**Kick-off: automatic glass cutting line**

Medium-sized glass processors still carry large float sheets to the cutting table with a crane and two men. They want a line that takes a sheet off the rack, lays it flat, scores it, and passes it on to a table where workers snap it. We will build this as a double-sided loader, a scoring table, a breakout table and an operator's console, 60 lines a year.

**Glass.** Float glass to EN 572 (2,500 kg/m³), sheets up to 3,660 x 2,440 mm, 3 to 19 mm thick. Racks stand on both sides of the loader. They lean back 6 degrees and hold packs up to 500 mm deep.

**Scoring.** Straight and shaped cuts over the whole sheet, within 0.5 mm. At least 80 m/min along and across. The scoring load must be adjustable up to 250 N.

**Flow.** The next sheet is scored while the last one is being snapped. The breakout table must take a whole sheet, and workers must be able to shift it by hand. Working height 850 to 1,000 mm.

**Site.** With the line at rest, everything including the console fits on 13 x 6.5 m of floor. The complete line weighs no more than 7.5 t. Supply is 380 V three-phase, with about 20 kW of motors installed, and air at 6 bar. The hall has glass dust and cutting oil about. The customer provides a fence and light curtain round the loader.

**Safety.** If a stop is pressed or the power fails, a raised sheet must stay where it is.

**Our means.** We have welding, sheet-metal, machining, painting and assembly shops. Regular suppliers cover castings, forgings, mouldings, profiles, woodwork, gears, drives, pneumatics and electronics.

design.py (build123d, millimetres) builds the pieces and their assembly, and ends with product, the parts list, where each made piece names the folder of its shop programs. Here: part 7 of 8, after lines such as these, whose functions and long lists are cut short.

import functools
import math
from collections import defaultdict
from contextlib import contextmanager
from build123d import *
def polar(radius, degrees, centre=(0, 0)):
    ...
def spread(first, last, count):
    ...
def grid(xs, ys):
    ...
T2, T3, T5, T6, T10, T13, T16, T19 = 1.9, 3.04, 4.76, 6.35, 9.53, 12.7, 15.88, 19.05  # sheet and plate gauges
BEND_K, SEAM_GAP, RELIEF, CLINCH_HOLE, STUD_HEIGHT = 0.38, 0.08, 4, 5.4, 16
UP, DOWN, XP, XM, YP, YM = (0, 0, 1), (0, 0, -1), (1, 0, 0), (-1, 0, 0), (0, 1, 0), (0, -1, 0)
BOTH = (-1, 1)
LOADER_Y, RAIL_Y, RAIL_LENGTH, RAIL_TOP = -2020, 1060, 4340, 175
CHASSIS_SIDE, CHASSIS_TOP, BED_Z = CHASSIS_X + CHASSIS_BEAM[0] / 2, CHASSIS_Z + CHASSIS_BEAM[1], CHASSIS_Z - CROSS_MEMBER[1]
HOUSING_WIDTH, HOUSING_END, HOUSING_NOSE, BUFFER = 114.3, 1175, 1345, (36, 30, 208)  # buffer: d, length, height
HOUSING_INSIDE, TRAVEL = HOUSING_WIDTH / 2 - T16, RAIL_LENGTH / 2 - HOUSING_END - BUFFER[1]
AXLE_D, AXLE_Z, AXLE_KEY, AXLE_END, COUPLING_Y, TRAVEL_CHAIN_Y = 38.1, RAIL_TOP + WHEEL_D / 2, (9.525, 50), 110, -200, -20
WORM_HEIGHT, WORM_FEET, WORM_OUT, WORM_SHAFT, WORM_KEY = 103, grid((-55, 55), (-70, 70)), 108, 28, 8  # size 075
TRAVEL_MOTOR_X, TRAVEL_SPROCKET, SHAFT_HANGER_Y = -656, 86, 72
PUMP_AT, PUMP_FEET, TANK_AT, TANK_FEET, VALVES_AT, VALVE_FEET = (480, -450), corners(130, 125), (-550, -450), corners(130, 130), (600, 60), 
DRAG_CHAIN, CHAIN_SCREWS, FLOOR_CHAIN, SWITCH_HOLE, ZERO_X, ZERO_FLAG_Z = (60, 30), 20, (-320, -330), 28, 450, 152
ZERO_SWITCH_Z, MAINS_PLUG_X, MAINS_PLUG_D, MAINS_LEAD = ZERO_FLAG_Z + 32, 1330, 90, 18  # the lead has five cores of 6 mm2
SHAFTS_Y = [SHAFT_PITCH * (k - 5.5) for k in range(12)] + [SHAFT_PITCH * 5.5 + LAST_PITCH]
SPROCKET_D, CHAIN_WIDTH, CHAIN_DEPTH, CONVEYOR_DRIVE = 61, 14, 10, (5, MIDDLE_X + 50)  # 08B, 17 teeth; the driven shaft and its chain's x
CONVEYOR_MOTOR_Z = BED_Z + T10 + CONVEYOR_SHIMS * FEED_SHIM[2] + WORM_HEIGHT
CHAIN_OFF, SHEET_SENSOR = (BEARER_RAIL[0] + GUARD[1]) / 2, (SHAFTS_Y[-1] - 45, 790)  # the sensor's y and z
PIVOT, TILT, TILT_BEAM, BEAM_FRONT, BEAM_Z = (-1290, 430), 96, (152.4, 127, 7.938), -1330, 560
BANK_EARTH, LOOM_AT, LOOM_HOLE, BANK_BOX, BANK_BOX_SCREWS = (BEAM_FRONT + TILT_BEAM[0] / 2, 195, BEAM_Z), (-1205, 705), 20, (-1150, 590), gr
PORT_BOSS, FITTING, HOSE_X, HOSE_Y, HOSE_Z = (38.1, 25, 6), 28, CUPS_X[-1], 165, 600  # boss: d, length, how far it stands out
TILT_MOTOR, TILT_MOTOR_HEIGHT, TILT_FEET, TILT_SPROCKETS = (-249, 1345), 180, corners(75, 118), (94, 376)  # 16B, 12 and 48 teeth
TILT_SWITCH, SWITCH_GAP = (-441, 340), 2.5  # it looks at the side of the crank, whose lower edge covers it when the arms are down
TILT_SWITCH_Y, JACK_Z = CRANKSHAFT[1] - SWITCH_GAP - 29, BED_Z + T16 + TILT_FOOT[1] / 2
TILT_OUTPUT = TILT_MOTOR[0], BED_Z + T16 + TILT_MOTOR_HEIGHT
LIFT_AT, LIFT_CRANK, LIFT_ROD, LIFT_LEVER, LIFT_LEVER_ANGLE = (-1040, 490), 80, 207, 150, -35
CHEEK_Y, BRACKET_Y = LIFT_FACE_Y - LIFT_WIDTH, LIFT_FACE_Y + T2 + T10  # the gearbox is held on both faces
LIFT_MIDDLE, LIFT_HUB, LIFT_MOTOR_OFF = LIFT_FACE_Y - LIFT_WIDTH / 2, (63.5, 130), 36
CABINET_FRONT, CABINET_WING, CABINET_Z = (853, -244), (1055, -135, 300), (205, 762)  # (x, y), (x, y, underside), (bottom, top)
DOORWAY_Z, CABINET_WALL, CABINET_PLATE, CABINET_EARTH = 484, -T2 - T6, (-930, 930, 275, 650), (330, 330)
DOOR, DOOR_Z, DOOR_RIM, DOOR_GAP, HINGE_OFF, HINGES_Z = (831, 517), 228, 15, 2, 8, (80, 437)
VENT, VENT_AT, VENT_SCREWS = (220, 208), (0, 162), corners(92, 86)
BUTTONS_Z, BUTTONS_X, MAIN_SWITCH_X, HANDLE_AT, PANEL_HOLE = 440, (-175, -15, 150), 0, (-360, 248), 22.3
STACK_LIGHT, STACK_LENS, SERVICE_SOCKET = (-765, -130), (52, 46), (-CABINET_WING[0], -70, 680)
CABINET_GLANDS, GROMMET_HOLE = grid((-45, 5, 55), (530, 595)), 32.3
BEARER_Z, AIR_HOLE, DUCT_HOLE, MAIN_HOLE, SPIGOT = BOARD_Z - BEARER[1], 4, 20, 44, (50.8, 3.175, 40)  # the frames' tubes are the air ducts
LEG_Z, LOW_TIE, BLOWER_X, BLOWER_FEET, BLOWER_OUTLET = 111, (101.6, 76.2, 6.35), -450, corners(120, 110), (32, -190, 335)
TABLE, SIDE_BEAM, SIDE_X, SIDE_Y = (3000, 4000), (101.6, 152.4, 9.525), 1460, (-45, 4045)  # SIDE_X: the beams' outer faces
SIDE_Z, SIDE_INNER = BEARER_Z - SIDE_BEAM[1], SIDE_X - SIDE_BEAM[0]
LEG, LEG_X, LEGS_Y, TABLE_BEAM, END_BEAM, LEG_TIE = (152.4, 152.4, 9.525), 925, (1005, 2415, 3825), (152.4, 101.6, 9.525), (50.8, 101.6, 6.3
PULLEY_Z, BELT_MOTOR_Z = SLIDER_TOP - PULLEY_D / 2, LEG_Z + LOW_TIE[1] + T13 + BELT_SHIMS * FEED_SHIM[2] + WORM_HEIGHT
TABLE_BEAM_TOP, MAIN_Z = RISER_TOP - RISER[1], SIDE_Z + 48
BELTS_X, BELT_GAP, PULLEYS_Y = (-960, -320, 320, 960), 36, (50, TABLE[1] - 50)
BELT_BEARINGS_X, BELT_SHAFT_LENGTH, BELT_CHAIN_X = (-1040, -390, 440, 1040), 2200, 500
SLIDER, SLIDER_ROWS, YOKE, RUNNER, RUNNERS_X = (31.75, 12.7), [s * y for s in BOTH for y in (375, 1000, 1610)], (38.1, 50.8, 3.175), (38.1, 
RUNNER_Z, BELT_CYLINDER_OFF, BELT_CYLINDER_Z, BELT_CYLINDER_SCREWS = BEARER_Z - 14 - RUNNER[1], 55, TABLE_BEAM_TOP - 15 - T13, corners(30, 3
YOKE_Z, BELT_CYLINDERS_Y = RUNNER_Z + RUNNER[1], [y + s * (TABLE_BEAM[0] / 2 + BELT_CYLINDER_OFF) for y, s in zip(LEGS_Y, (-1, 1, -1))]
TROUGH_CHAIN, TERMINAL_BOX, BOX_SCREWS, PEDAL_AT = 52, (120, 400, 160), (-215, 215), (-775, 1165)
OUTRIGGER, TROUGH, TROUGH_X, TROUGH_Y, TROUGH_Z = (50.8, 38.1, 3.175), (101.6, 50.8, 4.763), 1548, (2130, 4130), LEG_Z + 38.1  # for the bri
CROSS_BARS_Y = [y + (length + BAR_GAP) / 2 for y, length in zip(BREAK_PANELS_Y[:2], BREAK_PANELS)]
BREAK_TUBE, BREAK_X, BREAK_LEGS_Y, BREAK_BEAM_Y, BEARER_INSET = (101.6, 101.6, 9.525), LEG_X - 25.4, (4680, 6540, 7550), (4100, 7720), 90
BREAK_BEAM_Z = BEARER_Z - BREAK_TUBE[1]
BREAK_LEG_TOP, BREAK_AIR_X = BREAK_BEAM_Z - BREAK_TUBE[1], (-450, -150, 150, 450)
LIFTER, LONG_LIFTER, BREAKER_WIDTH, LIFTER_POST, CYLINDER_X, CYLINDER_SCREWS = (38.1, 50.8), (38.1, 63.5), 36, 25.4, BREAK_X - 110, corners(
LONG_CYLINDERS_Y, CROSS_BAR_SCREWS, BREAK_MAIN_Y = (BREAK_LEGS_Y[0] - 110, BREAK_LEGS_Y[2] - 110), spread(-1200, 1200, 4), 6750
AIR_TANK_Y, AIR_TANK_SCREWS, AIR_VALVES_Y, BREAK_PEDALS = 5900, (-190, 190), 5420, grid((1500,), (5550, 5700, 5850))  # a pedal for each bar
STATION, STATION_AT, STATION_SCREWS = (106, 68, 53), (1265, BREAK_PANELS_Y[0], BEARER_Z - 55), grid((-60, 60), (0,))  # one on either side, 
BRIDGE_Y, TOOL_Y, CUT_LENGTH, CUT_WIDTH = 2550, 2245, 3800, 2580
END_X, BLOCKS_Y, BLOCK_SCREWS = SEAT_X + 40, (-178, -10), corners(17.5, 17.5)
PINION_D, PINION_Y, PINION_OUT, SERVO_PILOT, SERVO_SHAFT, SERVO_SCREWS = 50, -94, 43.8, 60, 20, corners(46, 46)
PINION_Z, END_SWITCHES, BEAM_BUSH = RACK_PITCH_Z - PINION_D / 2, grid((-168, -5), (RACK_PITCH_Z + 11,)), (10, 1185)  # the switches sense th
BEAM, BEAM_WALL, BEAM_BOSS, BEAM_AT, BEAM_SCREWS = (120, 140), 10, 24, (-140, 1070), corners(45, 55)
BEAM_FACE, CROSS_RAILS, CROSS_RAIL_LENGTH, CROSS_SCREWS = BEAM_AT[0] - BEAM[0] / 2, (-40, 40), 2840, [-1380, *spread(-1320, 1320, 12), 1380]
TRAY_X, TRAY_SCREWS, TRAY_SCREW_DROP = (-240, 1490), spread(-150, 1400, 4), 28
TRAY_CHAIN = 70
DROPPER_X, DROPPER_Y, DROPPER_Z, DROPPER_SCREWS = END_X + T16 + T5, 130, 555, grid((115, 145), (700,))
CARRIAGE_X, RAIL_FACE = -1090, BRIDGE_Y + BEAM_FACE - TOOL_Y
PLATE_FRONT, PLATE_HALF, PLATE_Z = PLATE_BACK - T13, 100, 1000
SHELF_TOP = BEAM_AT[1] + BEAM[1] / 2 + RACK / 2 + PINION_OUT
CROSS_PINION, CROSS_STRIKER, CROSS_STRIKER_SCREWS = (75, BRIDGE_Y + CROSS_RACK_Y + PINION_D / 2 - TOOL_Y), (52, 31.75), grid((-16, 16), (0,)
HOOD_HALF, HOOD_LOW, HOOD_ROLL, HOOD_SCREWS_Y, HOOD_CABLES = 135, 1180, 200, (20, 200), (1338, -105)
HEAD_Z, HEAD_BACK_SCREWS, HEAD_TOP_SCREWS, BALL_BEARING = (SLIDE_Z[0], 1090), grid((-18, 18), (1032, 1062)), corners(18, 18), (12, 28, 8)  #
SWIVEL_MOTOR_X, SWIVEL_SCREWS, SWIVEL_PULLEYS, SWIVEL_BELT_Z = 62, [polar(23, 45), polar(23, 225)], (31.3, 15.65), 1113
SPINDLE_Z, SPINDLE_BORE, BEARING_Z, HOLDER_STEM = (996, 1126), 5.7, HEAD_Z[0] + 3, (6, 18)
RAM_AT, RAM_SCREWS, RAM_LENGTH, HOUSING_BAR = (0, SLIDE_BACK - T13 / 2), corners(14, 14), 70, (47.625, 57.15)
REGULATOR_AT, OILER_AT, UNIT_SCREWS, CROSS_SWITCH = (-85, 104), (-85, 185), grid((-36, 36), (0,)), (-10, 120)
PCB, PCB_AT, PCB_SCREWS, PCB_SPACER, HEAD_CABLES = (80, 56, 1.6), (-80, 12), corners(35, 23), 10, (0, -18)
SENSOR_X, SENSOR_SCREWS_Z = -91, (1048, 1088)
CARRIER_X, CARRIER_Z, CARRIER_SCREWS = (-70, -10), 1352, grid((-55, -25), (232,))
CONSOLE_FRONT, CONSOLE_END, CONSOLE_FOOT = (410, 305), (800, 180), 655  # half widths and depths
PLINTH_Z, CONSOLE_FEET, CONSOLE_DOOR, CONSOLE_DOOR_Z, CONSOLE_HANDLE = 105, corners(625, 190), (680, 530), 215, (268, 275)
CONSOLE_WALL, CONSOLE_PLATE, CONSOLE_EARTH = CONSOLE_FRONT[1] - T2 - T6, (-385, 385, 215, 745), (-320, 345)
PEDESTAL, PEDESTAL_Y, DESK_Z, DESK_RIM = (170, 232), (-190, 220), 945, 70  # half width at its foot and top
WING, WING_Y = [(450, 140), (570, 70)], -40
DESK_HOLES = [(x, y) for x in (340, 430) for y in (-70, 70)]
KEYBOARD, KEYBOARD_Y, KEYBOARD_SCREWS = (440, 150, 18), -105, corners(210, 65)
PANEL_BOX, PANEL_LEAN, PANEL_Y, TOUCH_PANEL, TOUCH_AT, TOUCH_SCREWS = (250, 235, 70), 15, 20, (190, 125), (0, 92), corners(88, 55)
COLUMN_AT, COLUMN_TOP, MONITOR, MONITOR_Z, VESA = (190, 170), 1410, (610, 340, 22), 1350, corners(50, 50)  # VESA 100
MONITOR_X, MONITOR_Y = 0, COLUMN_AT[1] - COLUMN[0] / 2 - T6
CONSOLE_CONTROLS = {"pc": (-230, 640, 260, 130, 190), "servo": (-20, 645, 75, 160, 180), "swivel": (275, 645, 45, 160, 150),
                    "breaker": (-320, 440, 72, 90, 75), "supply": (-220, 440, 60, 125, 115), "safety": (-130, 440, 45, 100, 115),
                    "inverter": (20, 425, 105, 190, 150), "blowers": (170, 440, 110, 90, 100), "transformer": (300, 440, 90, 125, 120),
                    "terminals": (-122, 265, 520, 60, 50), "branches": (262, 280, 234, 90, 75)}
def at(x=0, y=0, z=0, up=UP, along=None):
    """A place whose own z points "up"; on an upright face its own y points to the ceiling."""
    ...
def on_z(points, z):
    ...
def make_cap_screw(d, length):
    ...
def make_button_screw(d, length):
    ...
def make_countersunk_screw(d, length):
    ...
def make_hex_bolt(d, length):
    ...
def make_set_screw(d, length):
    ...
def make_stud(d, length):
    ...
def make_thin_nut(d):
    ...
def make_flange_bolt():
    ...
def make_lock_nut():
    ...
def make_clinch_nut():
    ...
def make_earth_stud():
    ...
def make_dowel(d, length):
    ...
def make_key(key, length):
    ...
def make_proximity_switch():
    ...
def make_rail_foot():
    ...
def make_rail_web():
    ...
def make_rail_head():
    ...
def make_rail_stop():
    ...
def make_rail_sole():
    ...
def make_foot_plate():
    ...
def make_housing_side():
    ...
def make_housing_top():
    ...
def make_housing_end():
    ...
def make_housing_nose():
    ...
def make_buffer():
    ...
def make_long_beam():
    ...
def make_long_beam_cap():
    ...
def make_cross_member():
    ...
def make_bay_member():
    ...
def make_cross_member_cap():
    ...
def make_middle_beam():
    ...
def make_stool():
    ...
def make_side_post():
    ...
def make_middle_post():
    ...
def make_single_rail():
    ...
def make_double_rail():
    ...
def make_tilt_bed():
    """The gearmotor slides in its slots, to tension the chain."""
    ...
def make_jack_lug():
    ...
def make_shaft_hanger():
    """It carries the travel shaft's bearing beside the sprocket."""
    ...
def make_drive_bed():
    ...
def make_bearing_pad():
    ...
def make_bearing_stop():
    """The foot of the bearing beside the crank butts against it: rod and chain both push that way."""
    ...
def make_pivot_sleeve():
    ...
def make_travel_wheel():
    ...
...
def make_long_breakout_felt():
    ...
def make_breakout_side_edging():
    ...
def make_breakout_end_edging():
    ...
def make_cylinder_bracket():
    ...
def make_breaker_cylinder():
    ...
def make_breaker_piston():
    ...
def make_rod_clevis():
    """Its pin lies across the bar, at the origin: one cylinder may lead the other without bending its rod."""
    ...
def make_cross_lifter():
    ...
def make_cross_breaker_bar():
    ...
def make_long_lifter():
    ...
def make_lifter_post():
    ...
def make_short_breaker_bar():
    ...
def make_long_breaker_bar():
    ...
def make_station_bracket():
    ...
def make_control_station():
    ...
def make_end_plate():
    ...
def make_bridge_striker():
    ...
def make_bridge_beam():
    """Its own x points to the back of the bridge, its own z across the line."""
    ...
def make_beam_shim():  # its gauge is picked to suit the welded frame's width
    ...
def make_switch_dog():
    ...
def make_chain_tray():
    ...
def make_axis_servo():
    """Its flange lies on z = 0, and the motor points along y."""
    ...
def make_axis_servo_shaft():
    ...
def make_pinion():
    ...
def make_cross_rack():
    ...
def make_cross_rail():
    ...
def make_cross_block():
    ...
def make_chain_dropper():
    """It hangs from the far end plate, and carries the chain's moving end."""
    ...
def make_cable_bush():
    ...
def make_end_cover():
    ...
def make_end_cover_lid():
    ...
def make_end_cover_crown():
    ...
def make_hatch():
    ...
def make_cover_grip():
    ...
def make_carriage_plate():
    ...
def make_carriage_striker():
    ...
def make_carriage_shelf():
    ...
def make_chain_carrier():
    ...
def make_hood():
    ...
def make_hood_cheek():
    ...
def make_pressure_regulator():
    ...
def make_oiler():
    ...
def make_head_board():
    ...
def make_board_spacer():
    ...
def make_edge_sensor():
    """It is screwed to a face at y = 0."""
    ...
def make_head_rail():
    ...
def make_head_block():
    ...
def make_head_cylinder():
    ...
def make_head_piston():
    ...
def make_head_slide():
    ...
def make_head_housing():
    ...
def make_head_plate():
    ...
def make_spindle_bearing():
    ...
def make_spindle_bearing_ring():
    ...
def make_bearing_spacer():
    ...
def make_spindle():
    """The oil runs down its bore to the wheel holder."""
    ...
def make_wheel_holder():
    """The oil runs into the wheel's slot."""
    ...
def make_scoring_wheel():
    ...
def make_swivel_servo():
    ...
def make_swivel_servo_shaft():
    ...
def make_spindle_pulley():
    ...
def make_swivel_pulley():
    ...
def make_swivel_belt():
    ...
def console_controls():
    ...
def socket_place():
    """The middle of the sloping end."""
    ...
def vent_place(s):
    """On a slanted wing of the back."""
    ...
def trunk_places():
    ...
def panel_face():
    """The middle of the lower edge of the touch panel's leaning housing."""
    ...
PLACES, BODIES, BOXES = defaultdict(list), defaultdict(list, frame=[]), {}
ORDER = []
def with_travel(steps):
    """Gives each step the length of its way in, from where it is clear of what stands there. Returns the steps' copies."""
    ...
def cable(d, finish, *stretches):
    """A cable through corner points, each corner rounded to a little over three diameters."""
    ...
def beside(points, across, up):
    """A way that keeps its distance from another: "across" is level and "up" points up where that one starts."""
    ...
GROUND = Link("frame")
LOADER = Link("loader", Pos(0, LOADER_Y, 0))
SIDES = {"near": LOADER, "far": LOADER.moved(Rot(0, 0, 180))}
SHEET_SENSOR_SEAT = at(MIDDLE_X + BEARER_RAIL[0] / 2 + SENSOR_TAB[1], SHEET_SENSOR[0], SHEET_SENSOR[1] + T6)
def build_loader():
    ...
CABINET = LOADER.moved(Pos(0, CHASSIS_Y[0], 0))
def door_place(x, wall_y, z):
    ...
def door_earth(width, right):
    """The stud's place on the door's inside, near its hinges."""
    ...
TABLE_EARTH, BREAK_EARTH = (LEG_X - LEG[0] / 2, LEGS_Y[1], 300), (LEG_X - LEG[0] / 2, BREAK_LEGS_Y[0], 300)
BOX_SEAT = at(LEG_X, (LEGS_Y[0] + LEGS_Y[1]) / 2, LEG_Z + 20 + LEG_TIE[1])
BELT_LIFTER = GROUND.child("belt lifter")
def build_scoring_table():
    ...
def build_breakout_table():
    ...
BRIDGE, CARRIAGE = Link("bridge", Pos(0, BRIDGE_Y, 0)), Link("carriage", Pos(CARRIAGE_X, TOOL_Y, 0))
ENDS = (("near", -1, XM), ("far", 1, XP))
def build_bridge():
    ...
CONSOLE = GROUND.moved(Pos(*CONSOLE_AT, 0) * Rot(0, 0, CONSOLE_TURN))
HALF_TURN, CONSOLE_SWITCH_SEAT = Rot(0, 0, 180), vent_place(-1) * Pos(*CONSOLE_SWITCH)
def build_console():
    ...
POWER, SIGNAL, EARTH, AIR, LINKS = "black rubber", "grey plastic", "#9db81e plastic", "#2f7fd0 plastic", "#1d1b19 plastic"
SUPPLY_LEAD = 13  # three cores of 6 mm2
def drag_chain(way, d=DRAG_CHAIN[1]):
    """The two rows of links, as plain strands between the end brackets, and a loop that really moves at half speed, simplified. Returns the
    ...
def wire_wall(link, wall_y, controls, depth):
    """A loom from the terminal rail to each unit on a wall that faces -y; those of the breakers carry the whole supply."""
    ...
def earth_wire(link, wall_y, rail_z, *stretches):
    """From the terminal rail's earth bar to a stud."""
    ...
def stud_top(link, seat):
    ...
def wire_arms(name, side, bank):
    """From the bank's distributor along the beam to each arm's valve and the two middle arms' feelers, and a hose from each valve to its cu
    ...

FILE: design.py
def wire_loader():
    slots = iter(CABINET_GLANDS[:1] + [polar(7.5, 45 + 90 * k, grommet) for grommet in CABINET_GLANDS[1:] for k in range(4)])
    wire_wall(CABINET, CABINET_WALL, cabinet_controls(), 180)

    def lead(d, finish, y, *stretches):
        """From the terminals through a grommet, and along the middle of the loader as far as y."""
        x, z = next(slots)
        cable(d, finish, CABINET.through((x, CABINET_WALL - 50, 330), (x, -125, 330), (x, -125, z)), LOADER.through((x, y, z)), *stretches)
    bed, motor_z, (chain_x, chain_y), feed_y = BED_Z + T10, BED_Z + T10 + WORM_HEIGHT + 75, FLOOR_CHAIN, SHAFTS_Y[CONVEYOR_DRIVE[0]]
    floor, upper, loop_x = GROUND.moved(Pos(0, LOADER_Y, 0)), BED_Z - DRAG_CHAIN[1] / 2, chain_x + TRAVEL / 2 + 150
    loop = drag_chain(floor.through((chain_x, chain_y, T10 + 15), (loop_x, chain_y, T10 + 15)) + LOADER.through((loop_x, chain_y, upper), (chain_x, chain_y, upper)), 24)
    chained = LOADER.through((-450, chain_y, upper - 3)) + loop[::-1] + floor.through((-450, chain_y, T10 + 15))
    lying, plug_z = MAINS_LEAD / 2, MAINS_PLUG_D / 2
    lead(MAINS_LEAD, POWER, 5, LOADER.through((-20, 5, 150), (-450, 5, 150)), beside(chained, 8.5, 0),
         floor.through((-560, chain_y + 100, lying), (-560, 0, lying), (MAINS_PLUG_X - 200, 0, lying), (MAINS_PLUG_X - 80, 0, plug_z), (MAINS_PLUG_X, 0, plug_z)))
    lead(8, SIGNAL, 25, LOADER.through((-20, 25, 150), (-465, 25, 150)), beside(chained, -9, 0), floor.through((-580, chain_y + 100, 4), (-580, 20, 4), (LEG_X - 160, 20, 4)),
         GROUND.through((LEG_X - 160, BOX_SEAT.position.Y - 460, 4), (LEG_X - 160, BOX_SEAT.position.Y - 180, BOX_Z), (LEG_X - TERMINAL_BOX[0] / 2, BOX_SEAT.position.Y - 180, BOX_Z)))
    earth_wire(CABINET, CABINET_WALL, 345, stud_top(CABINET, at(CABINET_EARTH[0], CABINET_WALL, CABINET_EARTH[1], YM)))
    lead(10, POWER, 330, LOADER.through((-20, 330, 430), (TRAVEL_MOTOR_X + 190, 330, motor_z + 20), (TRAVEL_MOTOR_X + 190, TRAVEL_CHAIN_Y + WORM_OUT + 105, motor_z + 20)))
    lead(10, POWER, PUMP_AT[1], LOADER.through((PUMP_AT[0] + 100, PUMP_AT[1], 530), (PUMP_AT[0] + 100, PUMP_AT[1], bed + 240)))
    lead(6, SIGNAL, encoder_y := TRAVEL_CHAIN_Y + WORM_OUT - 20, LOADER.through((-20, encoder_y, motor_z), (TRAVEL_MOTOR_X + 420, encoder_y, motor_z)))
    lead(10, POWER, feed_y - 130, LOADER.through((215, feed_y - 130, 530), (215, feed_y - 190, CONVEYOR_MOTOR_Z + 75), (CONVEYOR_DRIVE[1] + WORM_OUT + 125, feed_y - 190, CONVEYOR_MOTOR_Z + 75)))
    lead(5, SIGNAL, SHEET_SENSOR[0], LOADER.moved(SHEET_SENSOR_SEAT).through((0, 0, -150), (0, 0, -34)))
    lead(6, SIGNAL, 90, LOADER.through((VALVES_AT[0] + 17, 90, 500), (VALVES_AT[0] + 17, VALVES_AT[1], 400), (VALVES_AT[0] + 17, VALVES_AT[1], bed + 105)))
    lead(5, SIGNAL, TANK_AT[1] + 60, LOADER.through((-20, TANK_AT[1] + 60, 470), (-200, TANK_AT[1] + 60, 470), (-280, TANK_AT[1] + 60, 600), (TANK_AT[0] + 100, TANK_AT[1], 600), (TANK_AT[0] + 100, TANK_AT[1], bed + 310)))
    switch_y = RAIL_Y + HOUSING_WIDTH / 2 + SWITCH_HOLE
    lead(5, SIGNAL, switch_y, LOADER.through((ZERO_X, switch_y, 520), (ZERO_X, switch_y, ZERO_SWITCH_Z + T6 + 34)))
    cable(14, POWER, LOADER.through(*on_z([(PUMP_AT[0] - 240, PUMP_AT[1]), (185, PUMP_AT[1]), (185, -612), (-200, -612), (-200, TANK_AT[1]), (TANK_AT[0] + 235, TANK_AT[1])], bed + 140)))
    cable(12, POWER, LOADER.through((TANK_AT[0] + 60, TANK_AT[1] + 115, bed + 140), (TANK_AT[0] + 60, -230, bed + 140),
                                    *on_z([(TANK_AT[0] + 60, -40), (350, -40), (350, VALVES_AT[1]), (VALVES_AT[0] - 70, VALVES_AT[1])], bed + 35)))
    for (name, side), s in zip(SIDES.items(), (1, -1)):
        bank, box_x, pivot_x = side.child(f"{name} bank"), TILT_MOTOR[0] + 260, BEAM_FRONT + TILT_BEAM[0] / 2
        lane = lambda y, x: side.through((-200, y, 600), (-500, y, 600), (-620, y, 520), (-960, y, 520), (-1130, y, 380), (x, y, 380))
        plug_x, plug_y = LIFT_AT[0] + 240, LIFT_MIDDLE - LIFT_MOTOR_OFF + 40
        lead(10, POWER, s * 140, lane(140, PIVOT[0]), bank.through((PIVOT[0], 140, 500), (-1150, 140, 520), (-900, 140, 665), (plug_x, 140, 665), (plug_x, plug_y, 665)))
        lead(4, EARTH, s * BANK_EARTH[1], lane(BANK_EARTH[1], pivot_x), stud_top(bank, at(*BANK_EARTH, DOWN)))
        lead(9, SIGNAL, s * 215, lane(215, PIVOT[0]), bank.through((PIVOT[0], 215, 500), (BANK_BOX[0], 215, 520), (BANK_BOX[0], 215, BANK_BOX[1]), (BANK_BOX[0], BRACKET_Y + 24, BANK_BOX[1])))
        wire_arms(name, side, bank)
        lead(11, POWER, s * 1495, side.through((box_x, 1495, 450), (box_x, TILT_MOTOR[1] + 130, TILT_OUTPUT[1] + 20)))
        lead(5, SIGNAL, s * 820, side.through((0, 820, TILT_SWITCH[1]), *[(TILT_SWITCH[0], y, TILT_SWITCH[1]) for y in (820, TILT_SWITCH_Y - 34)]))
        port = (VALVES_AT[0] - 40 * s, VALVES_AT[1] + 35 * s, bed + 35)
        rise = [(port[0], HOSE_Y, port[2]), (port[0], HOSE_Y, 600), (-500, HOSE_Y, 600), (-620, HOSE_Y, 520)] if s > 0 else [(port[0], -HOSE_Y, port[2]), (port[0], -HOSE_Y, 520)]
        cable(12, POWER, LOADER.through(port, *rise), side.through((-960, HOSE_Y, 520), (-1130, HOSE_Y, 380), (pivot_x, HOSE_Y, 380)), bank.through((pivot_x, HOSE_Y, 500), (pivot_x, HOSE_Y, BEAM_Z - FITTING)))
    x, y = STACK_LIGHT
    cable(6, SIGNAL, CABINET.through((-200, CABINET_WALL - 50, 320), (-200, -195, 320), (x, -195, 320), (x, -195, 640), (x, y, 690), (x, y, CABINET_Z[1] - 20)))
    cable(6, SIGNAL, CABINET.through((-215, CABINET_WALL - 50, 335), (-215, -185, 335), (-840, -185, 335)), CABINET.moved(at(*SERVICE_SOCKET, XM)).through((0, 0, -200), (0, 0, -45)))
    buttons = [(x, BUTTONS_Z, 45, 6, SIGNAL) for x in BUTTONS_X] + [(*VENT_AT, 55, 6, SIGNAL)]
    switch = [(MAIN_SWITCH_X, BUTTONS_Z + s * SUPPLY_LEAD / 2, 60, SUPPLY_LEAD, POWER) for s in BOTH]  # three phases in, and three out
    for name, s, fittings in (("left door", -1, buttons), ("right door", 1, switch)):
        face, middle, hinge = CABINET_FRONT[1] - DOOR_RIM - 1, s * (DOOR_GAP + DOOR[0] / 2), s * (DOOR[0] - 70)
        earth_wire(CABINET, CABINET_WALL, 315, CABINET.through((hinge, -130, 260)), stud_top(CABINET.child(name), door_place(middle, CABINET_FRONT[1], DOOR_Z) * door_earth(DOOR[0], s > 0)))
        for k, (x, z, depth, d, finish) in enumerate(fittings):
            start, inside = s * (220 - k * (d + 1)), face + depth + 4 * d
            cable(d, finish, CABINET.through((start, CABINET_WALL - 50, 325), (start, -120, 325), (hinge - s * k * d, -165, 270 + 8 * k)),
                  CABINET.child(name).through((hinge - s * k * d, inside, DOOR_Z + z), (middle + x, inside, DOOR_Z + z), (middle + x, face + depth, DOOR_Z + z)))


BOX_Z = BOX_SEAT.position.Z + 80


def wire_bridge():
    x, floor, upper, box_y = TROUGH_X - TROUGH_CHAIN, TROUGH_Z + TROUGH[2] + 19, DROPPER_Z + 19, BOX_SEAT.position.Y
    tray_y, tray_z, carrier_z, chain_y = BEAM_FACE + BEAM[0] + TRAY_CHAIN, BEAM_AT[1] + BEAM[1] / 2 + 16, CARRIER_Z - 14, RAIL_FACE + BEAM[0] + TRAY_CHAIN
    loop_y, loop_x, inside = 3620, 290, END_X + 60
    side_loop = drag_chain(GROUND.through((x, TROUGH_Y[0] + 40, floor), (x, loop_y, floor)) + BRIDGE.through((x, loop_y - BRIDGE_Y, upper), (x, DROPPER_Y, upper)))
    top_loop = drag_chain(BRIDGE.through((TRAY_X[0] + 40, tray_y, tray_z), (loop_x, tray_y, tray_z), (loop_x, tray_y, carrier_z)) + CARRIAGE.through((sum(CARRIER_X) / 2, chain_y, carrier_z)))
    trunk = GROUND.through((LEG_X + TERMINAL_BOX[0] / 2, box_y, BOX_Z), (1150, box_y, BOX_Z), (1150, box_y, 60), (x, box_y, 60), (x, box_y + 260, floor)) + side_loop
    trunk += BRIDGE.through((x, 20, upper), (inside, 20, upper + 70), (inside, 30, 800))
    onward = BRIDGE.through((inside, 30, 1000), (inside, BEAM_BUSH[0], 1090), (inside, *BEAM_BUSH), (END_X - 60, *BEAM_BUSH), (END_X - 170, tray_y - 58, tray_z), (-320, tray_y - 58, tray_z), (-320, tray_y, tray_z))
    onward += top_loop + CARRIAGE.through((HOOD_CABLES[1], chain_y, carrier_z), (HOOD_CABLES[1], 215, carrier_z))
    head, pinion_x, socket_z = CARRIAGE.child("head"), CROSS_PINION[0], SHELF_TOP + 106
    tails = [CARRIAGE.through((-60, 150, 1325), (pinion_x + s * 16, 110, socket_z), (pinion_x + s * 16, CROSS_PINION[1] - 138, socket_z)) for s in BOTH]
    tails += [CARRIAGE.through((-40 + 5 * s, 60, 1315), (6 * s, HEAD_CABLES[1], 1270), (6 * s, HEAD_CABLES[1], 1150), (6 * s, -70 + 5 * s, 1150))
              + head.through((SWIVEL_MOTOR_X + 29, -70 + 5 * s, 1150), (SWIVEL_MOTOR_X + 29, 9 * s, 1125), (SWIVEL_MOTOR_X + 29, 9 * s, HEAD_Z[1] - 40)) for s in BOTH]
    tails += [CARRIAGE.through((-105, 60, 1320), (PCB_AT[0] - 20, PCB_AT[1], 1270), (PCB_AT[0] - 20, PCB_AT[1], SHELF_TOP + PCB_SPACER + PCB[2])),
              CARRIAGE.through((REGULATOR_AT[0], 170, 1330), (*REGULATOR_AT, 1330), (*REGULATOR_AT, SHELF_TOP + 92))]
    for (across, up), tail, finish in zip(grid((-7, 0, 7), (-3.5, 3.5)), tails, (POWER, "#d9b13b plastic", POWER, "#d9b13b plastic", SIGNAL, AIR)):
        cable(7, finish, beside(trunk + onward, across, up), tail)
    for (name, s, _), across in zip(ENDS, (-14, 14)):
        over = [(inside + 70, 30, 960), (inside + 70, BEAM_AT[0], BEAM_AT[1]), (-inside - 70, BEAM_AT[0], BEAM_AT[1])] * (s < 0)
        socket_x = s * (END_X + T16 + 106)
        ends = [[(socket_x, PINION_Y + t * 16, 1000), (socket_x, PINION_Y + t * 16, PINION_Z + 162)] for t in BOTH]
        ends += [[(socket_x + s * 30, y + 20, 990), (socket_x, y, z), (s * (END_X + T16 + 34), y, z)] for y, z in END_SWITCHES]
        for up, tail, finish in zip(spread(-10.5, 10.5, 4), ends, (POWER, "#d9b13b plastic", SIGNAL, SIGNAL)):
            cable(7, finish, beside(trunk + BRIDGE.through(*over or [(inside, 30, 1000)]), across, up), BRIDGE.through(*tail))
    board = lambda x, y: CARRIAGE.through((PCB_AT[0] + x, PCB_AT[1] + y, SHELF_TOP + PCB_SPACER + PCB[2]), (PCB_AT[0] + x, PCB_AT[1] + y, 1245))
    cable(4, SIGNAL, board(0, 18), CARRIAGE.through((REGULATOR_AT[0], REGULATOR_AT[1] - 25, 1245)))
    cable(4, SIGNAL, board(20, 18), CARRIAGE.through((-36, 70, 1245), (-36, OILER_AT[1], 1245), (OILER_AT[0] + 30, OILER_AT[1], 1245)))
    cable(4, SIGNAL, board(20, -18), CARRIAGE.through((-35, 70, 1262), (*CROSS_SWITCH, 1262), (*CROSS_SWITCH, SHELF_TOP + 34)))
    cable(4, SIGNAL, board(0, -18), CARRIAGE.through((-12, HEAD_CABLES[1], 1245), (-12, HEAD_CABLES[1], 1160), (SENSOR_X, PLATE_FRONT - 30, 1130), (SENSOR_X, PLATE_FRONT - 30, SENSOR_SCREWS_Z[0] - 8)))
    for z in (1210, 1250):
        cable(4, AIR, CARRIAGE.through((REGULATOR_AT[0] + 25, REGULATOR_AT[1] - 15, z), (-42, REGULATOR_AT[1] - 15, z), (-42, RAM_AT[1], z), (-20, RAM_AT[1], z)))
    cable(3.5, "clear", CARRIAGE.through((OILER_AT[0] + 20, OILER_AT[1], 1214), (-30, OILER_AT[1], 1214), (-30, -8, 1225), (0, -8, 1225), (0, -8, 1175)), head.through((0, 0, 1150), (0, 0, SPINDLE_Z[1] - 45)))

def wire_tables():
    box_y, outlet_z, valves_z = BOX_SEAT.position.Y, LEG_Z + LOW_TIE[1] + T10 + BLOWER_OUTLET[2], BREAK_BEAM_Z - 35
    motor_z = LEG_Z + LOW_TIE[1] + T10 + 195

    def lead(d, finish, k, *points):
        """From the terminal box down to the floor."""
        y, x = box_y - 160 + 20 * k, LEG_X - 200 - 15 * k
        cable(d, finish, GROUND.through((LEG_X - TERMINAL_BOX[0] / 2, y, BOX_Z), (x, y, BOX_Z), (x, y, d / 2), *[(x if px is None else px, py, pz) for px, py, pz in points]))
    for k, (x, y, z) in enumerate((TABLE_EARTH, BREAK_EARTH), 7):
        lead(4, EARTH, k, (None, y - 200, 2), (None, y - 200, z), (None, y, z), (x - STUD_HEIGHT, y, z))
    belt_x, belt_z = BELT_CHAIN_X + WORM_OUT + 125, BELT_MOTOR_Z + 75
    lead(10, POWER, 0, (None, 3300, 5), (belt_x + 60, 3300, belt_z), (belt_x + 60, PULLEYS_Y[1] - 210, belt_z), (belt_x, PULLEYS_Y[1] - 190, belt_z))
    for k, y in enumerate((LEGS_Y[2], BREAK_LEGS_Y[2]), 1):
        lead(11, POWER, k, (None, y - 700, 5.5), (BLOWER_X + 200, y - 700, 5.5), (BLOWER_X + 200, y - 300, motor_z), (BLOWER_X + 200, y - 95, motor_z))
    lead(6, SIGNAL, 3, (None, AIR_VALVES_Y - 17, 3), (-BREAK_X, AIR_VALVES_Y - 17, 3), (-BREAK_X, AIR_VALVES_Y - 17, BREAK_BEAM_Z - 105))
    lead(8, AIR, 4, (None, AIR_TANK_Y, 4), (-BREAK_X, AIR_TANK_Y, 4), (-BREAK_X, AIR_TANK_Y, BREAK_BEAM_Z - 215))
    lead(6, SIGNAL, 5, (None, LEGS_Y[1], 3), (PEDAL_AT[0] + 40, LEGS_Y[1], 3), (PEDAL_AT[0] + 40, PEDAL_AT[1] + 60, 10), (PEDAL_AT[0] + 40, PEDAL_AT[1], 10))
    for k, (x, y) in zip((6, 9, 10), BREAK_PEDALS):
        lead(6, SIGNAL, k, (None, y, 3), (x - 100, y, 10), (x, y, 10))
    for k, s in enumerate(BOTH, 11):
        x, y, low = s * (STATION_AT[0] + STATION[2] / 2), STATION_AT[1], STATION_AT[2] - STATION[1] / 2
        lead(7, SIGNAL, k, (None, y, 3.5), (s * 780, y, 3.5), (s * 780, y, low - 45), (x, y, low - 45), (x, y, low))
    cable(10, AIR, GROUND.through((-BREAK_X, AIR_TANK_Y - 170, BREAK_BEAM_Z - 120), (-BREAK_X - 90, AIR_VALVES_Y + 200, BREAK_BEAM_Z - 120), (-BREAK_X - 90, AIR_VALVES_Y, valves_z), (-BREAK_X - 35, AIR_VALVES_Y, valves_z)))
    cylinders = [(s * CYLINDER_X, y, BREAK_BEAM_Z - T13 - 72) for y in CROSS_BARS_Y for s in BOTH] + [(0, y, BREAK_LEG_TOP - T13 - 72) for y in LONG_CYLINDERS_Y]
    for k, (x, y, z) in enumerate(cylinders):
        port_y, lane = AIR_VALVES_Y - 50 + 20 * k, -680 + 12 * k
        cable(8, AIR, GROUND.through((35 - BREAK_X, port_y, valves_z), (lane, port_y, valves_z), (lane, port_y, 500), (lane, y - 150, 500), (x, y - 150, 500), (x, y, 500), (x, y, z)))
    for k, (x, y) in enumerate(grid(RUNNERS_X, BELT_CYLINDERS_Y)):
        port_x, lane = 10 * k - 25 - BREAK_X, 10 * k - 790
        cable(6, AIR, GROUND.through((port_x, AIR_VALVES_Y - 70, valves_z), (port_x, AIR_VALVES_Y - 150, valves_z), (lane, AIR_VALVES_Y - 200, 600), (lane, y, 600), (x, y, 600), (x, y, BELT_CYLINDER_Z - 45)))
    for s in BOTH:
        x, y = BLOWER_X + s * BLOWER_OUTLET[0], TABLE[1] / 2
        cable(SPIGOT[0] - 1, SIGNAL, GROUND.through((x, LEGS_Y[2] - 150, outlet_z), (x, y + 300, outlet_z), (x, y, MAIN_Z), (s * (SIDE_INNER - SPIGOT[2]), y, MAIN_Z)))
        cable(SPIGOT[0] - 1, SIGNAL, GROUND.through((x, BREAK_LEGS_Y[2] - 150, outlet_z), (x, BREAK_MAIN_Y, outlet_z), (s * BREAK_X, BREAK_MAIN_Y, outlet_z), (s * BREAK_X, BREAK_MAIN_Y, BREAK_BEAM_Z - SPIGOT[2])))


def wire_console():
    wall_y, rail_z, top = CONSOLE_WALL, CONSOLE_CONTROLS["terminals"][1], DESK_Z - 45
    wire_wall(CONSOLE, wall_y, console_controls(), 215)
    rail = lambda x: CONSOLE.through((x, wall_y - 50, rail_z), (x, 0, rail_z))
    cable(16, POWER, rail(-200), CONSOLE.through((-480, 0, 400)), CONSOLE.moved(HALF_TURN * socket_place()).through((0, 0, -110), (0, 0, 0)))
    for s in BOTH:
        cable(SUPPLY_LEAD, POWER, rail(-290 + 8 * s), CONSOLE.through((-470 + 8 * s, 0, 560)), CONSOLE.moved(CONSOLE_SWITCH_SEAT).through((s * SUPPLY_LEAD / 2, 0, -130), (s * SUPPLY_LEAD / 2, 0, -60)))
    cable(4, SIGNAL, rail(-170), CONSOLE.through((-420, 20, 340)), CONSOLE.moved(vent_place(-1)).through((0, 0, -110), (0, 0, -55)))
    earth_wire(CONSOLE, wall_y, rail_z + 8, stud_top(CONSOLE, at(CONSOLE_EARTH[0], wall_y, CONSOLE_EARTH[1], YM)))
    earth_wire(CONSOLE, wall_y, rail_z - 8, CONSOLE.through((-290, -150, 230)), stud_top(CONSOLE.child("console door"), door_place(0, -CONSOLE_FRONT[1], CONSOLE_DOOR_Z) * door_earth(CONSOLE_DOOR[0], False)))
    box_y = BOX_SEAT.position.Y + 150
    trunk = GROUND.through((-1980, 3380, 9), (-1640, 4450, 9), (300, 4450, 9), (300, 3100, 9), (300, box_y, BOX_Z), (LEG_X - TERMINAL_BOX[0] / 2, box_y, BOX_Z))
    for k, (seat, d, finish) in enumerate(zip(trunk_places(), (18, 16, 16, 18), (SIGNAL, "#d9b13b plastic", POWER, POWER))):
        plug = CONSOLE.moved(seat)
        cable(d, finish, rail(129 - 18 * k), plug.through((0, 0, -220), (0, 0, 0)))
        cable(d, finish, plug.through((0, 0, 112), (0, 0, 190)), beside(trunk, 30 - 20 * k, 0))
    riser = lambda x: rail(x) + CONSOLE.through((x, 0, top - 70))
    cable(5, SIGNAL, riser(0), CONSOLE.through((0, KEYBOARD_Y, top - 20), (0, KEYBOARD_Y, DESK_Z + 3)))
    cable(6, SIGNAL, riser(12), CONSOLE.through((0, PANEL_Y + 70, top - 20), (0, PANEL_Y + 70, DESK_Z + 40)), CONSOLE.moved(panel_face()).through((0, TOUCH_AT[1], -60), (0, TOUCH_AT[1], -28)))
    cable(9, POWER, riser(24), CONSOLE.through((*COLUMN_AT, top - 10), (*COLUMN_AT, COLUMN_TOP + 34), (COLUMN_AT[0] - 90, COLUMN_AT[1] + 10, COLUMN_TOP + 30), (COLUMN_AT[0] - 90, MONITOR_Y, COLUMN_TOP + 30)))
    for s in BOTH:
        for k, (x, y) in enumerate(DESK_HOLES):
            hole_y = sum(PEDESTAL_Y) / 2 - 55 + 4 * (k - 1.5)
            cable(4, SIGNAL, riser(s * (40 + 8 * k)), CONSOLE.through((s * 120, hole_y, top), (s * 260, hole_y, top), (s * x, WING_Y + s * y, top - 22), (s * x, WING_Y + s * y, top)))


if __name__ == "__main__":
    build_scoring_table()
    build_bridge()
    build_breakout_table()
    build_loader()
    build_console()
    wire_loader()
    wire_bridge()
    wire_tables()
    wire_console()
    with_travel(ORDER)
    assembly = Compound(children=[
        *[place * make_levelling_foot() for place in PLACES["Levelling foot"]],  # Levelling foot
        *[place * make_thin_nut(20) for place in PLACES["Thin nut M20"]],  # Thin nut M20
        *[place * make_table_beam() for place in PLACES["Table beam"]],  # Table beam
        *[place * make_table_leg() for place in PLACES["Table leg"]],  # Table leg
        *[place * make_table_leg_sole() for place in PLACES["Table leg sole"]],  # Table leg sole
        *[place * make_leg_tie() for place in PLACES["Leg tie"]],  # Leg tie
        *[place * make_earth_stud() for place in PLACES["Earth stud"]],  # Earth stud
        *[place * make_low_tie() for place in PLACES["Low tie"]],  # Low tie
        *[place * make_blower_bed() for place in PLACES["Blower bed"]],  # Blower bed
        *[place * make_belt_motor_bed() for place in PLACES["Belt motor bed"]],  # Belt motor bed
        *[place * make_side_beam() for place in PLACES["Side beam"]],  # Side beam
        *[place * make_side_beam_cap() for place in PLACES["Side beam cap"]],  # Side beam cap
        *[place * make_duct_spigot() for place in PLACES["Duct spigot"]],  # Duct spigot
        *[place * make_skirt_hanger() for place in PLACES["Skirt hanger"]],  # Skirt hanger
        *[place * make_far_side_beam() for place in PLACES["Far side beam"]],  # Far side beam
        *[place * make_end_beam() for place in PLACES["End beam"]],  # End beam
        *[place * make_bearing_riser() for place in PLACES["Bearing riser"]],  # Bearing riser
        *[place * make_outrigger() for place in PLACES["Outrigger"]],  # Outrigger
        *[place * make_chain_trough() for place in PLACES["Chain trough"]],  # Chain trough
        *[place * make_belt_lift_bracket() for place in PLACES["Belt lift bracket"]],  # Belt lift bracket
        *[place * make_yoke_runner() for place in PLACES["Yoke runner"]],  # Yoke runner
        *[place * make_slider_yoke() for place in PLACES["Slider yoke"]],  # Slider yoke
        *[place * make_slider_post() for place in PLACES["Slider post"]],  # Slider post
        *[place * make_deck_bearer() for place in PLACES["Deck bearer"]],  # Deck bearer
        *[place * make_tube_plug() for place in PLACES["Tube plug"]],  # Tube plug
        *[place * make_blower() for place in PLACES["Blower"]],  # Blower
        *[place * make_hex_bolt(10, 20) for place in PLACES["Hex bolt M10x20"]],  # Hex bolt M10x20
        *[place * make_terminal_box() for place in PLACES["Terminal box"]],  # Terminal box
        *[place * make_cap_screw(6, 14) for place in PLACES["Cap screw M6x14"]],  # Cap screw M6x14
        *[place * make_belt_lift_cylinder() for place in PLACES["Belt lift cylinder"]],  # Belt lift cylinder
        *[place * make_belt_lift_piston() for place in PLACES["Belt lift piston"]],  # Belt lift piston
        *[place * make_cap_screw(8, 20) for place in PLACES["Cap screw M8x20"]],  # Cap screw M8x20
        *[place * make_feed_shim() for place in PLACES["Feed shim"]],  # Feed shim
        *[place * make_feed_gearmotor() for place in PLACES["Feed gearmotor"]],  # Feed gearmotor
        *[place * make_feed_gearmotor_shaft() for place in PLACES["Feed gearmotor shaft"]],  # Feed gearmotor shaft
        *[place * make_feed_motor_sprocket() for place in PLACES["Feed motor sprocket"]],  # Feed motor sprocket
        *[place * make_set_screw(6, 10) for place in PLACES["Set screw M6x10"]],  # Set screw M6x10
        *[place * make_belt_shaft() for place in PLACES["Belt shaft"]],  # Belt shaft
        *[place * make_belt_pulley() for place in PLACES["Belt pulley"]],  # Belt pulley
        *[place * make_pillow_block() for place in PLACES["Pillow block"]],  # Pillow block
        *[place * make_pillow_block_ring() for place in PLACES["Pillow block ring"]],  # Pillow block ring
        *[place * make_dowel(8, 45) for place in PLACES["Dowel 8x45"]],  # Dowel 8x45
        *[place * make_set_screw(6, 6) for place in PLACES["Set screw M6x6"]],  # Set screw M6x6
        *[place * make_conveyor_sprocket() for place in PLACES["Conveyor sprocket"]],  # Conveyor sprocket
        *[place * make_flange_bolt() for place in PLACES["Flange bolt"]],  # Flange bolt
        *[place * make_belt_slider() for place in PLACES["Belt slider"]],  # Belt slider
        *[place * make_countersunk_screw(5, 25) for place in PLACES["Countersunk screw M5x25"]],  # Countersunk screw M5x25
        *[place * make_table_belt() for place in PLACES["Table belt"]],  # Table belt
        *[place * make_belt_chain() for place in PLACES["Belt chain"]],  # Belt chain
        *[place * make_middle_panel() for place in PLACES["Middle panel"]],  # Middle panel
        *[place * make_countersunk_screw(5, 30) for place in PLACES["Countersunk screw M5x30"]],  # Countersunk screw M5x30
        *[place * make_middle_felt() for place in PLACES["Middle felt"]],  # Middle felt
        *[place * make_middle_edging() for place in PLACES["Middle edging"]],  # Middle edging
        *[place * make_edge_panel() for place in PLACES["Edge panel"]],  # Edge panel
        *[place * make_edge_felt() for place in PLACES["Edge felt"]],  # Edge felt
        *[place * make_corner_edging() for place in PLACES["Corner edging"]],  # Corner edging
        *[place * make_nip_guard() for place in PLACES["Nip guard"]],  # Nip guard
        *[place * make_side_edging() for place in PLACES["Side edging"]],  # Side edging
        *[place * make_skirt() for place in PLACES["Skirt"]],  # Skirt
        *[place * make_button_screw(6, 12) for place in PLACES["Button screw M6x12"]],  # Button screw M6x12
        *[place * make_skirt_panel() for place in PLACES["Skirt panel"]],  # Skirt panel
        *[place * make_skirt_spacer() for place in PLACES["Skirt spacer"]],  # Skirt spacer
        *[place * make_foot_switch() for place in PLACES["Foot switch"]],  # Foot switch
        *[place * make_seat_shim() for place in PLACES["Seat shim"]],  # Seat shim
        *[place * make_right_guide_seat() for place in PLACES["Right guide seat"]],  # Right guide seat
        *[place * make_guide_seat() for place in PLACES["Guide seat"]],  # Guide seat
        *[place * make_left_guide_seat() for place in PLACES["Left guide seat"]],  # Left guide seat
        *[place * make_bridge_rail() for place in PLACES["Bridge rail"]],  # Bridge rail
        *[place * make_cap_screw(6, 25) for place in PLACES["Cap screw M6x25"]],  # Cap screw M6x25
        *[place * make_bridge_rack() for place in PLACES["Bridge rack"]],  # Bridge rack
        *[place * make_cap_screw(6, 30) for place in PLACES["Cap screw M6x30"]],  # Cap screw M6x30
        *[place * make_bridge_block() for place in PLACES["Bridge block"]],  # Bridge block
        *[place * make_shock_absorber() for place in PLACES["Shock absorber"]],  # Shock absorber
        *[place * make_absorber_block() for place in PLACES["Absorber block"]],  # Absorber block
        *[place * make_cap_screw(6, 45) for place in PLACES["Cap screw M6x45"]],  # Cap screw M6x45
        *[place * make_end_plate() for place in PLACES["End plate"]],  # End plate
        *[place * make_bridge_striker() for place in PLACES["Bridge striker"]],  # Bridge striker
        *[place * make_cap_screw(6, 22) for place in PLACES["Cap screw M6x22"]],  # Cap screw M6x22
        *[place * make_bridge_beam() for place in PLACES["Bridge beam"]],  # Bridge beam
        *[place * make_cross_rail() for place in PLACES["Cross rail"]],  # Cross rail
        *[place * make_cap_screw(5, 18) for place in PLACES["Cap screw M5x18"]],  # Cap screw M5x18
        *[place * make_cross_block() for place in PLACES["Cross block"]],  # Cross block
        *[place * make_rail_buffer() for place in PLACES["Rail buffer"]],  # Rail buffer
        *[place * make_switch_dog() for place in PLACES["Switch dog"]],  # Switch dog
        *[place * make_countersunk_screw(5, 35) for place in PLACES["Countersunk screw M5x35"]],  # Countersunk screw M5x35
        *[place * make_cross_rack() for place in PLACES["Cross rack"]],  # Cross rack
        *[place * make_chain_tray() for place in PLACES["Chain tray"]],  # Chain tray
        *[place * make_beam_shim() for place in PLACES["Beam shim"]],  # Beam shim
        *[place * make_cap_screw(10, 35) for place in PLACES["Cap screw M10x35"]],  # Cap screw M10x35
        *[place * make_proximity_switch() for place in PLACES["Proximity switch"]],  # Proximity switch
        *[place * make_cable_bush() for place in PLACES["Cable bush"]],  # Cable bush
        *[place * make_axis_servo() for place in PLACES["Axis servo"]],  # Axis servo
        *[place * make_axis_servo_shaft() for place in PLACES["Axis servo shaft"]],  # Axis servo shaft
        *[place * make_pinion() for place in PLACES["Pinion"]],  # Pinion
        *[place * make_set_screw(6, 8) for place in PLACES["Set screw M6x8"]],  # Set screw M6x8
        *[place * make_cap_screw(6, 20) for place in PLACES["Cap screw M6x20"]],  # Cap screw M6x20
        *[place * make_carriage_plate() for place in PLACES["Carriage plate"]],  # Carriage plate
        *[place * make_carriage_striker() for place in PLACES["Carriage striker"]],  # Carriage striker
        *[place * make_cap_screw(5, 30) for place in PLACES["Cap screw M5x30"]],  # Cap screw M5x30
        *[place * make_head_rail() for place in PLACES["Head rail"]],  # Head rail
        *[place * make_cap_screw(3, 12) for place in PLACES["Cap screw M3x12"]],  # Cap screw M3x12
        *[place * make_head_block() for place in PLACES["Head block"]],  # Head block
        *[place * make_head_housing() for place in PLACES["Head housing"]],  # Head housing
        *[place * make_spindle_bearing() for place in PLACES["Spindle bearing"]],  # Spindle bearing
        *[place * make_spindle_bearing_ring() for place in PLACES["Spindle bearing ring"]],  # Spindle bearing ring
        *[place * make_bearing_spacer() for place in PLACES["Bearing spacer"]],  # Bearing spacer
        *[place * make_spindle() for place in PLACES["Spindle"]],  # Spindle
        *[place * make_head_plate() for place in PLACES["Head plate"]],  # Head plate
        *[place * make_cap_screw(4, 14) for place in PLACES["Cap screw M4x14"]],  # Cap screw M4x14
        *[place * make_swivel_servo() for place in PLACES["Swivel servo"]],  # Swivel servo
        *[place * make_swivel_servo_shaft() for place in PLACES["Swivel servo shaft"]],  # Swivel servo shaft
        *[place * make_spindle_pulley() for place in PLACES["Spindle pulley"]],  # Spindle pulley
        *[place * make_set_screw(3, 4) for place in PLACES["Set screw M3x4"]],  # Set screw M3x4
        *[place * make_swivel_pulley() for place in PLACES["Swivel pulley"]],  # Swivel pulley
        *[place * make_swivel_belt() for place in PLACES["Swivel belt"]],  # Swivel belt
        *[place * make_head_slide() for place in PLACES["Head slide"]],  # Head slide
        *[place * make_cap_screw(5, 22) for place in PLACES["Cap screw M5x22"]],  # Cap screw M5x22
        *[place * make_cap_screw(3, 16) for place in PLACES["Cap screw M3x16"]],  # Cap screw M3x16
        *[place * make_wheel_holder() for place in PLACES["Wheel holder"]],  # Wheel holder
        *[place * make_scoring_wheel() for place in PLACES["Scoring wheel"]],  # Scoring wheel
        *[place * make_set_screw(4, 8) for place in PLACES["Set screw M4x8"]],  # Set screw M4x8
        *[place * make_edge_sensor() for place in PLACES["Edge sensor"]],  # Edge sensor
        *[place * make_carriage_shelf() for place in PLACES["Carriage shelf"]],  # Carriage shelf
        *[place * make_chain_carrier() for place in PLACES["Chain carrier"]],  # Chain carrier
        *[place * make_cap_screw(5, 12) for place in PLACES["Cap screw M5x12"]],  # Cap screw M5x12
        *[place * make_head_cylinder() for place in PLACES["Head cylinder"]],  # Head cylinder
        *[place * make_head_piston() for place in PLACES["Head piston"]],  # Head piston
        *[place * make_cap_screw(4, 80) for place in PLACES["Cap screw M4x80"]],  # Cap screw M4x80
        *[place * make_pressure_regulator() for place in PLACES["Pressure regulator"]],  # Pressure regulator
        *[place * make_oiler() for place in PLACES["Oiler"]],  # Oiler
        *[place * make_board_spacer() for place in PLACES["Board spacer"]],  # Board spacer
        *[place * make_head_board() for place in PLACES["Head board"]],  # Head board
        *[place * make_cap_screw(3, 6) for place in PLACES["Cap screw M3x6"]],  # Cap screw M3x6
        *[place * make_chain_dropper() for place in PLACES["Chain dropper"]],  # Chain dropper
        *[place * make_chain_end() for place in PLACES["Chain end"]],  # Chain end
        *[place * make_button_screw(6, 16) for place in PLACES["Button screw M6x16"]],  # Button screw M6x16
        *[place * make_lock_nut() for place in PLACES["Lock nut"]],  # Lock nut
        *[place * make_hood() for place in PLACES["Hood"]],  # Hood
        *[place * make_hood_cheek() for place in PLACES["Hood cheek"]],  # Hood cheek
        *[place * make_button_screw(5, 10) for place in PLACES["Button screw M5x10"]],  # Button screw M5x10
        *[place * make_end_cover() for place in PLACES["End cover"]],  # End cover
        *[place * make_clinch_nut() for place in PLACES["Clinch nut"]],  # Clinch nut
        *[place * make_end_cover_lid() for place in PLACES["End cover lid"]],  # End cover lid
        *[place * make_end_cover_crown() for place in PLACES["End cover crown"]],  # End cover crown
        *[place * make_cover_grip() for place in PLACES["Cover grip"]],  # Cover grip
        *[place * make_hatch() for place in PLACES["Hatch"]],  # Hatch
        *[place * make_button_screw(4, 8) for place in PLACES["Button screw M4x8"]],  # Button screw M4x8
        *[place * make_breakout_cross_beam() for place in PLACES["Breakout cross beam"]],  # Breakout cross beam
        *[place * make_breakout_cap() for place in PLACES["Breakout cap"]],  # Breakout cap
        *[place * make_breakout_leg() for place in PLACES["Breakout leg"]],  # Breakout leg
        *[place * make_breakout_leg_sole() for place in PLACES["Breakout leg sole"]],  # Breakout leg sole
        *[place * make_breakout_beam() for place in PLACES["Breakout beam"]],  # Breakout beam
        *[place * make_cylinder_bracket() for place in PLACES["Cylinder bracket"]],  # Cylinder bracket
        *[place * make_long_lifter() for place in PLACES["Long lifter"]],  # Long lifter
        *[place * make_lifter_post() for place in PLACES["Lifter post"]],  # Lifter post
        *[place * make_breakout_bearer() for place in PLACES["Breakout bearer"]],  # Breakout bearer
        *[place * make_station_bracket() for place in PLACES["Station bracket"]],  # Station bracket
        *[place * make_air_tank() for place in PLACES["Air tank"]],  # Air tank
        *[place * make_air_valves() for place in PLACES["Air valves"]],  # Air valves
        *[place * make_set_screw(10, 12) for place in PLACES["Set screw M10x12"]],  # Set screw M10x12
        *[place * make_control_station() for place in PLACES["Control station"]],  # Control station
        *[place * make_cap_screw(4, 8) for place in PLACES["Cap screw M4x8"]],  # Cap screw M4x8
        *[place * make_rod_clevis() for place in PLACES["Rod clevis"]],  # Rod clevis
        *[place * make_breaker_cylinder() for place in PLACES["Breaker cylinder"]],  # Breaker cylinder
        *[place * make_breaker_piston() for place in PLACES["Breaker piston"]],  # Breaker piston
        *[place * make_cap_screw(10, 25) for place in PLACES["Cap screw M10x25"]],  # Cap screw M10x25
        *[place * make_short_breaker_bar() for place in PLACES["Short breaker bar"]],  # Short breaker bar
        *[place * make_long_breaker_bar() for place in PLACES["Long breaker bar"]],  # Long breaker bar
        *[place * make_cross_lifter() for place in PLACES["Cross lifter"]],  # Cross lifter
        *[place * make_cross_breaker_bar() for place in PLACES["Cross breaker bar"]],  # Cross breaker bar
        *[place * make_short_breakout_panel() for place in PLACES["Short breakout panel"]],  # Short breakout panel
        *[place * make_short_breakout_felt() for place in PLACES["Short breakout felt"]],  # Short breakout felt
        *[place * make_long_breakout_panel() for place in PLACES["Long breakout panel"]],  # Long breakout panel
        *[place * make_long_breakout_felt() for place in PLACES["Long breakout felt"]],  # Long breakout felt
        *[place * make_breakout_end_edging() for place in PLACES["Breakout end edging"]],  # Breakout end edging
        *[place * make_breakout_side_edging() for place in PLACES["Breakout side edging"]],  # Breakout side edging
        *[place * make_foot_plate() for place in PLACES["Foot plate"]],  # Foot plate
        *[place * make_stud(16, 100) for place in PLACES["Stud M16x100"]],  # Stud M16x100
        *[place * make_thin_nut(16) for place in PLACES["Thin nut M16"]],  # Thin nut M16
        *[place * make_rail_foot() for place in PLACES["Rail foot"]],  # Rail foot
        *[place * make_rail_sole() for place in PLACES["Rail sole"]],  # Rail sole
        *[place * make_rail_web() for place in PLACES["Rail web"]],  # Rail web
        *[place * make_rail_head() for place in PLACES["Rail head"]],  # Rail head
        *[place * make_rail_stop() for place in PLACES["Rail stop"]],  # Rail stop
        *[place * make_switch_bracket() for place in PLACES["Switch bracket"]],  # Switch bracket
        *[place * make_mains_plug() for place in PLACES["Mains plug"]],  # Mains plug
        *[place * make_chain_anchor() for place in PLACES["Chain anchor"]],  # Chain anchor
        *[place * make_long_beam() for place in PLACES["Long beam"]],  # Long beam
        *[place * make_long_beam_cap() for place in PLACES["Long beam cap"]],  # Long beam cap
        *[place * make_housing_top() for place in PLACES["Housing top"]],  # Housing top
        *[place * make_housing_side() for place in PLACES["Housing side"]],  # Housing side
        *[place * make_housing_end() for place in PLACES["Housing end"]],  # Housing end
        *[place * make_pivot_sleeve() for place in PLACES["Pivot sleeve"]],  # Pivot sleeve
        *[place * make_housing_nose() for place in PLACES["Housing nose"]],  # Housing nose
        *[place * make_cross_member() for place in PLACES["Cross member"]],  # Cross member
        *[place * make_drive_bed() for place in PLACES["Drive bed"]],  # Drive bed
        *[place * make_cross_member_cap() for place in PLACES["Cross member cap"]],  # Cross member cap
        *[place * make_bay_member() for place in PLACES["Bay member"]],  # Bay member
        *[place * make_tilt_bed() for place in PLACES["Tilt bed"]],  # Tilt bed
        *[place * make_jack_lug() for place in PLACES["Jack lug"]],  # Jack lug
        *[place * make_crank_switch_bracket() for place in PLACES["Crank switch bracket"]],  # Crank switch bracket
        *[place * make_bearing_pad() for place in PLACES["Bearing pad"]],  # Bearing pad
        *[place * make_bearing_stop() for place in PLACES["Bearing stop"]],  # Bearing stop
        *[place * make_shaft_hanger() for place in PLACES["Shaft hanger"]],  # Shaft hanger
        *[place * make_stool() for place in PLACES["Stool"]],  # Stool
        *[place * make_middle_beam() for place in PLACES["Middle beam"]],  # Middle beam
        *[place * make_side_post() for place in PLACES["Side post"]],  # Side post
        *[place * make_double_rail() for place in PLACES["Double rail"]],  # Double rail
        *[place * make_single_rail() for place in PLACES["Single rail"]],  # Single rail
        *[place * make_middle_post() for place in PLACES["Middle post"]],  # Middle post
        *[place * make_sensor_tab() for place in PLACES["Sensor tab"]],  # Sensor tab
        *[place * make_cabinet_back() for place in PLACES["Cabinet back"]],  # Cabinet back
        *[place * make_cabinet_plate() for place in PLACES["Cabinet plate"]],  # Cabinet plate
        *[place * make_cabinet_floor() for place in PLACES["Cabinet floor"]],  # Cabinet floor
        *[place * make_cabinet_left_side() for place in PLACES["Cabinet left side"]],  # Cabinet left side
        *[place * make_cabinet_right_side() for place in PLACES["Cabinet right side"]],  # Cabinet right side
        *[place * make_cabinet_front() for place in PLACES["Cabinet front"]],  # Cabinet front
        *[place * make_cabinet_top() for place in PLACES["Cabinet top"]],  # Cabinet top
        *[place * make_hinge_post() for place in PLACES["Hinge post"]],  # Hinge post
        *[place * make_door_tab() for place in PLACES["Door tab"]],  # Door tab
        *[place * make_buffer() for place in PLACES["Buffer"]],  # Buffer
        *[place * make_flange_bearing() for place in PLACES["Flange bearing"]],  # Flange bearing
        *[place * make_flange_bearing_ring() for place in PLACES["Flange bearing ring"]],  # Flange bearing ring
        *[place * make_hex_bolt(14, 30) for place in PLACES["Hex bolt M14x30"]],  # Hex bolt M14x30
        *[place * make_travel_wheel() for place in PLACES["Travel wheel"]],  # Travel wheel
        *[place * make_long_travel_shaft() for place in PLACES["Long travel shaft"]],  # Long travel shaft
        *[place * make_key(9.525, 50) for place in PLACES["Key 9.525x50"]],  # Key 9.525x50
        *[place * make_set_screw(8, 10) for place in PLACES["Set screw M8x10"]],  # Set screw M8x10
        *[place * make_travel_sprocket() for place in PLACES["Travel sprocket"]],  # Travel sprocket
        *[place * make_shaft_coupling() for place in PLACES["Shaft coupling"]],  # Shaft coupling
        *[place * make_short_travel_shaft() for place in PLACES["Short travel shaft"]],  # Short travel shaft
        *[place * make_dowel(10, 60) for place in PLACES["Dowel 10x60"]],  # Dowel 10x60
        *[place * make_idler_axle() for place in PLACES["Idler axle"]],  # Idler axle
        *[place * make_travel_gearmotor() for place in PLACES["Travel gearmotor"]],  # Travel gearmotor
        *[place * make_travel_gearmotor_shaft() for place in PLACES["Travel gearmotor shaft"]],  # Travel gearmotor shaft

        *[place * make_travel_motor_sprocket() for place in PLACES["Travel motor sprocket"]],  # Travel motor sprocket
        *[place * make_travel_chain() for place in PLACES["Travel chain"]],  # Travel chain
        *[place * make_sheet_sensor() for place in PLACES["Sheet sensor"]],  # Sheet sensor
        *[place * make_vacuum_pump() for place in PLACES["Vacuum pump"]],  # Vacuum pump
        *[place * make_cap_screw(10, 20) for place in PLACES["Cap screw M10x20"]],  # Cap screw M10x20
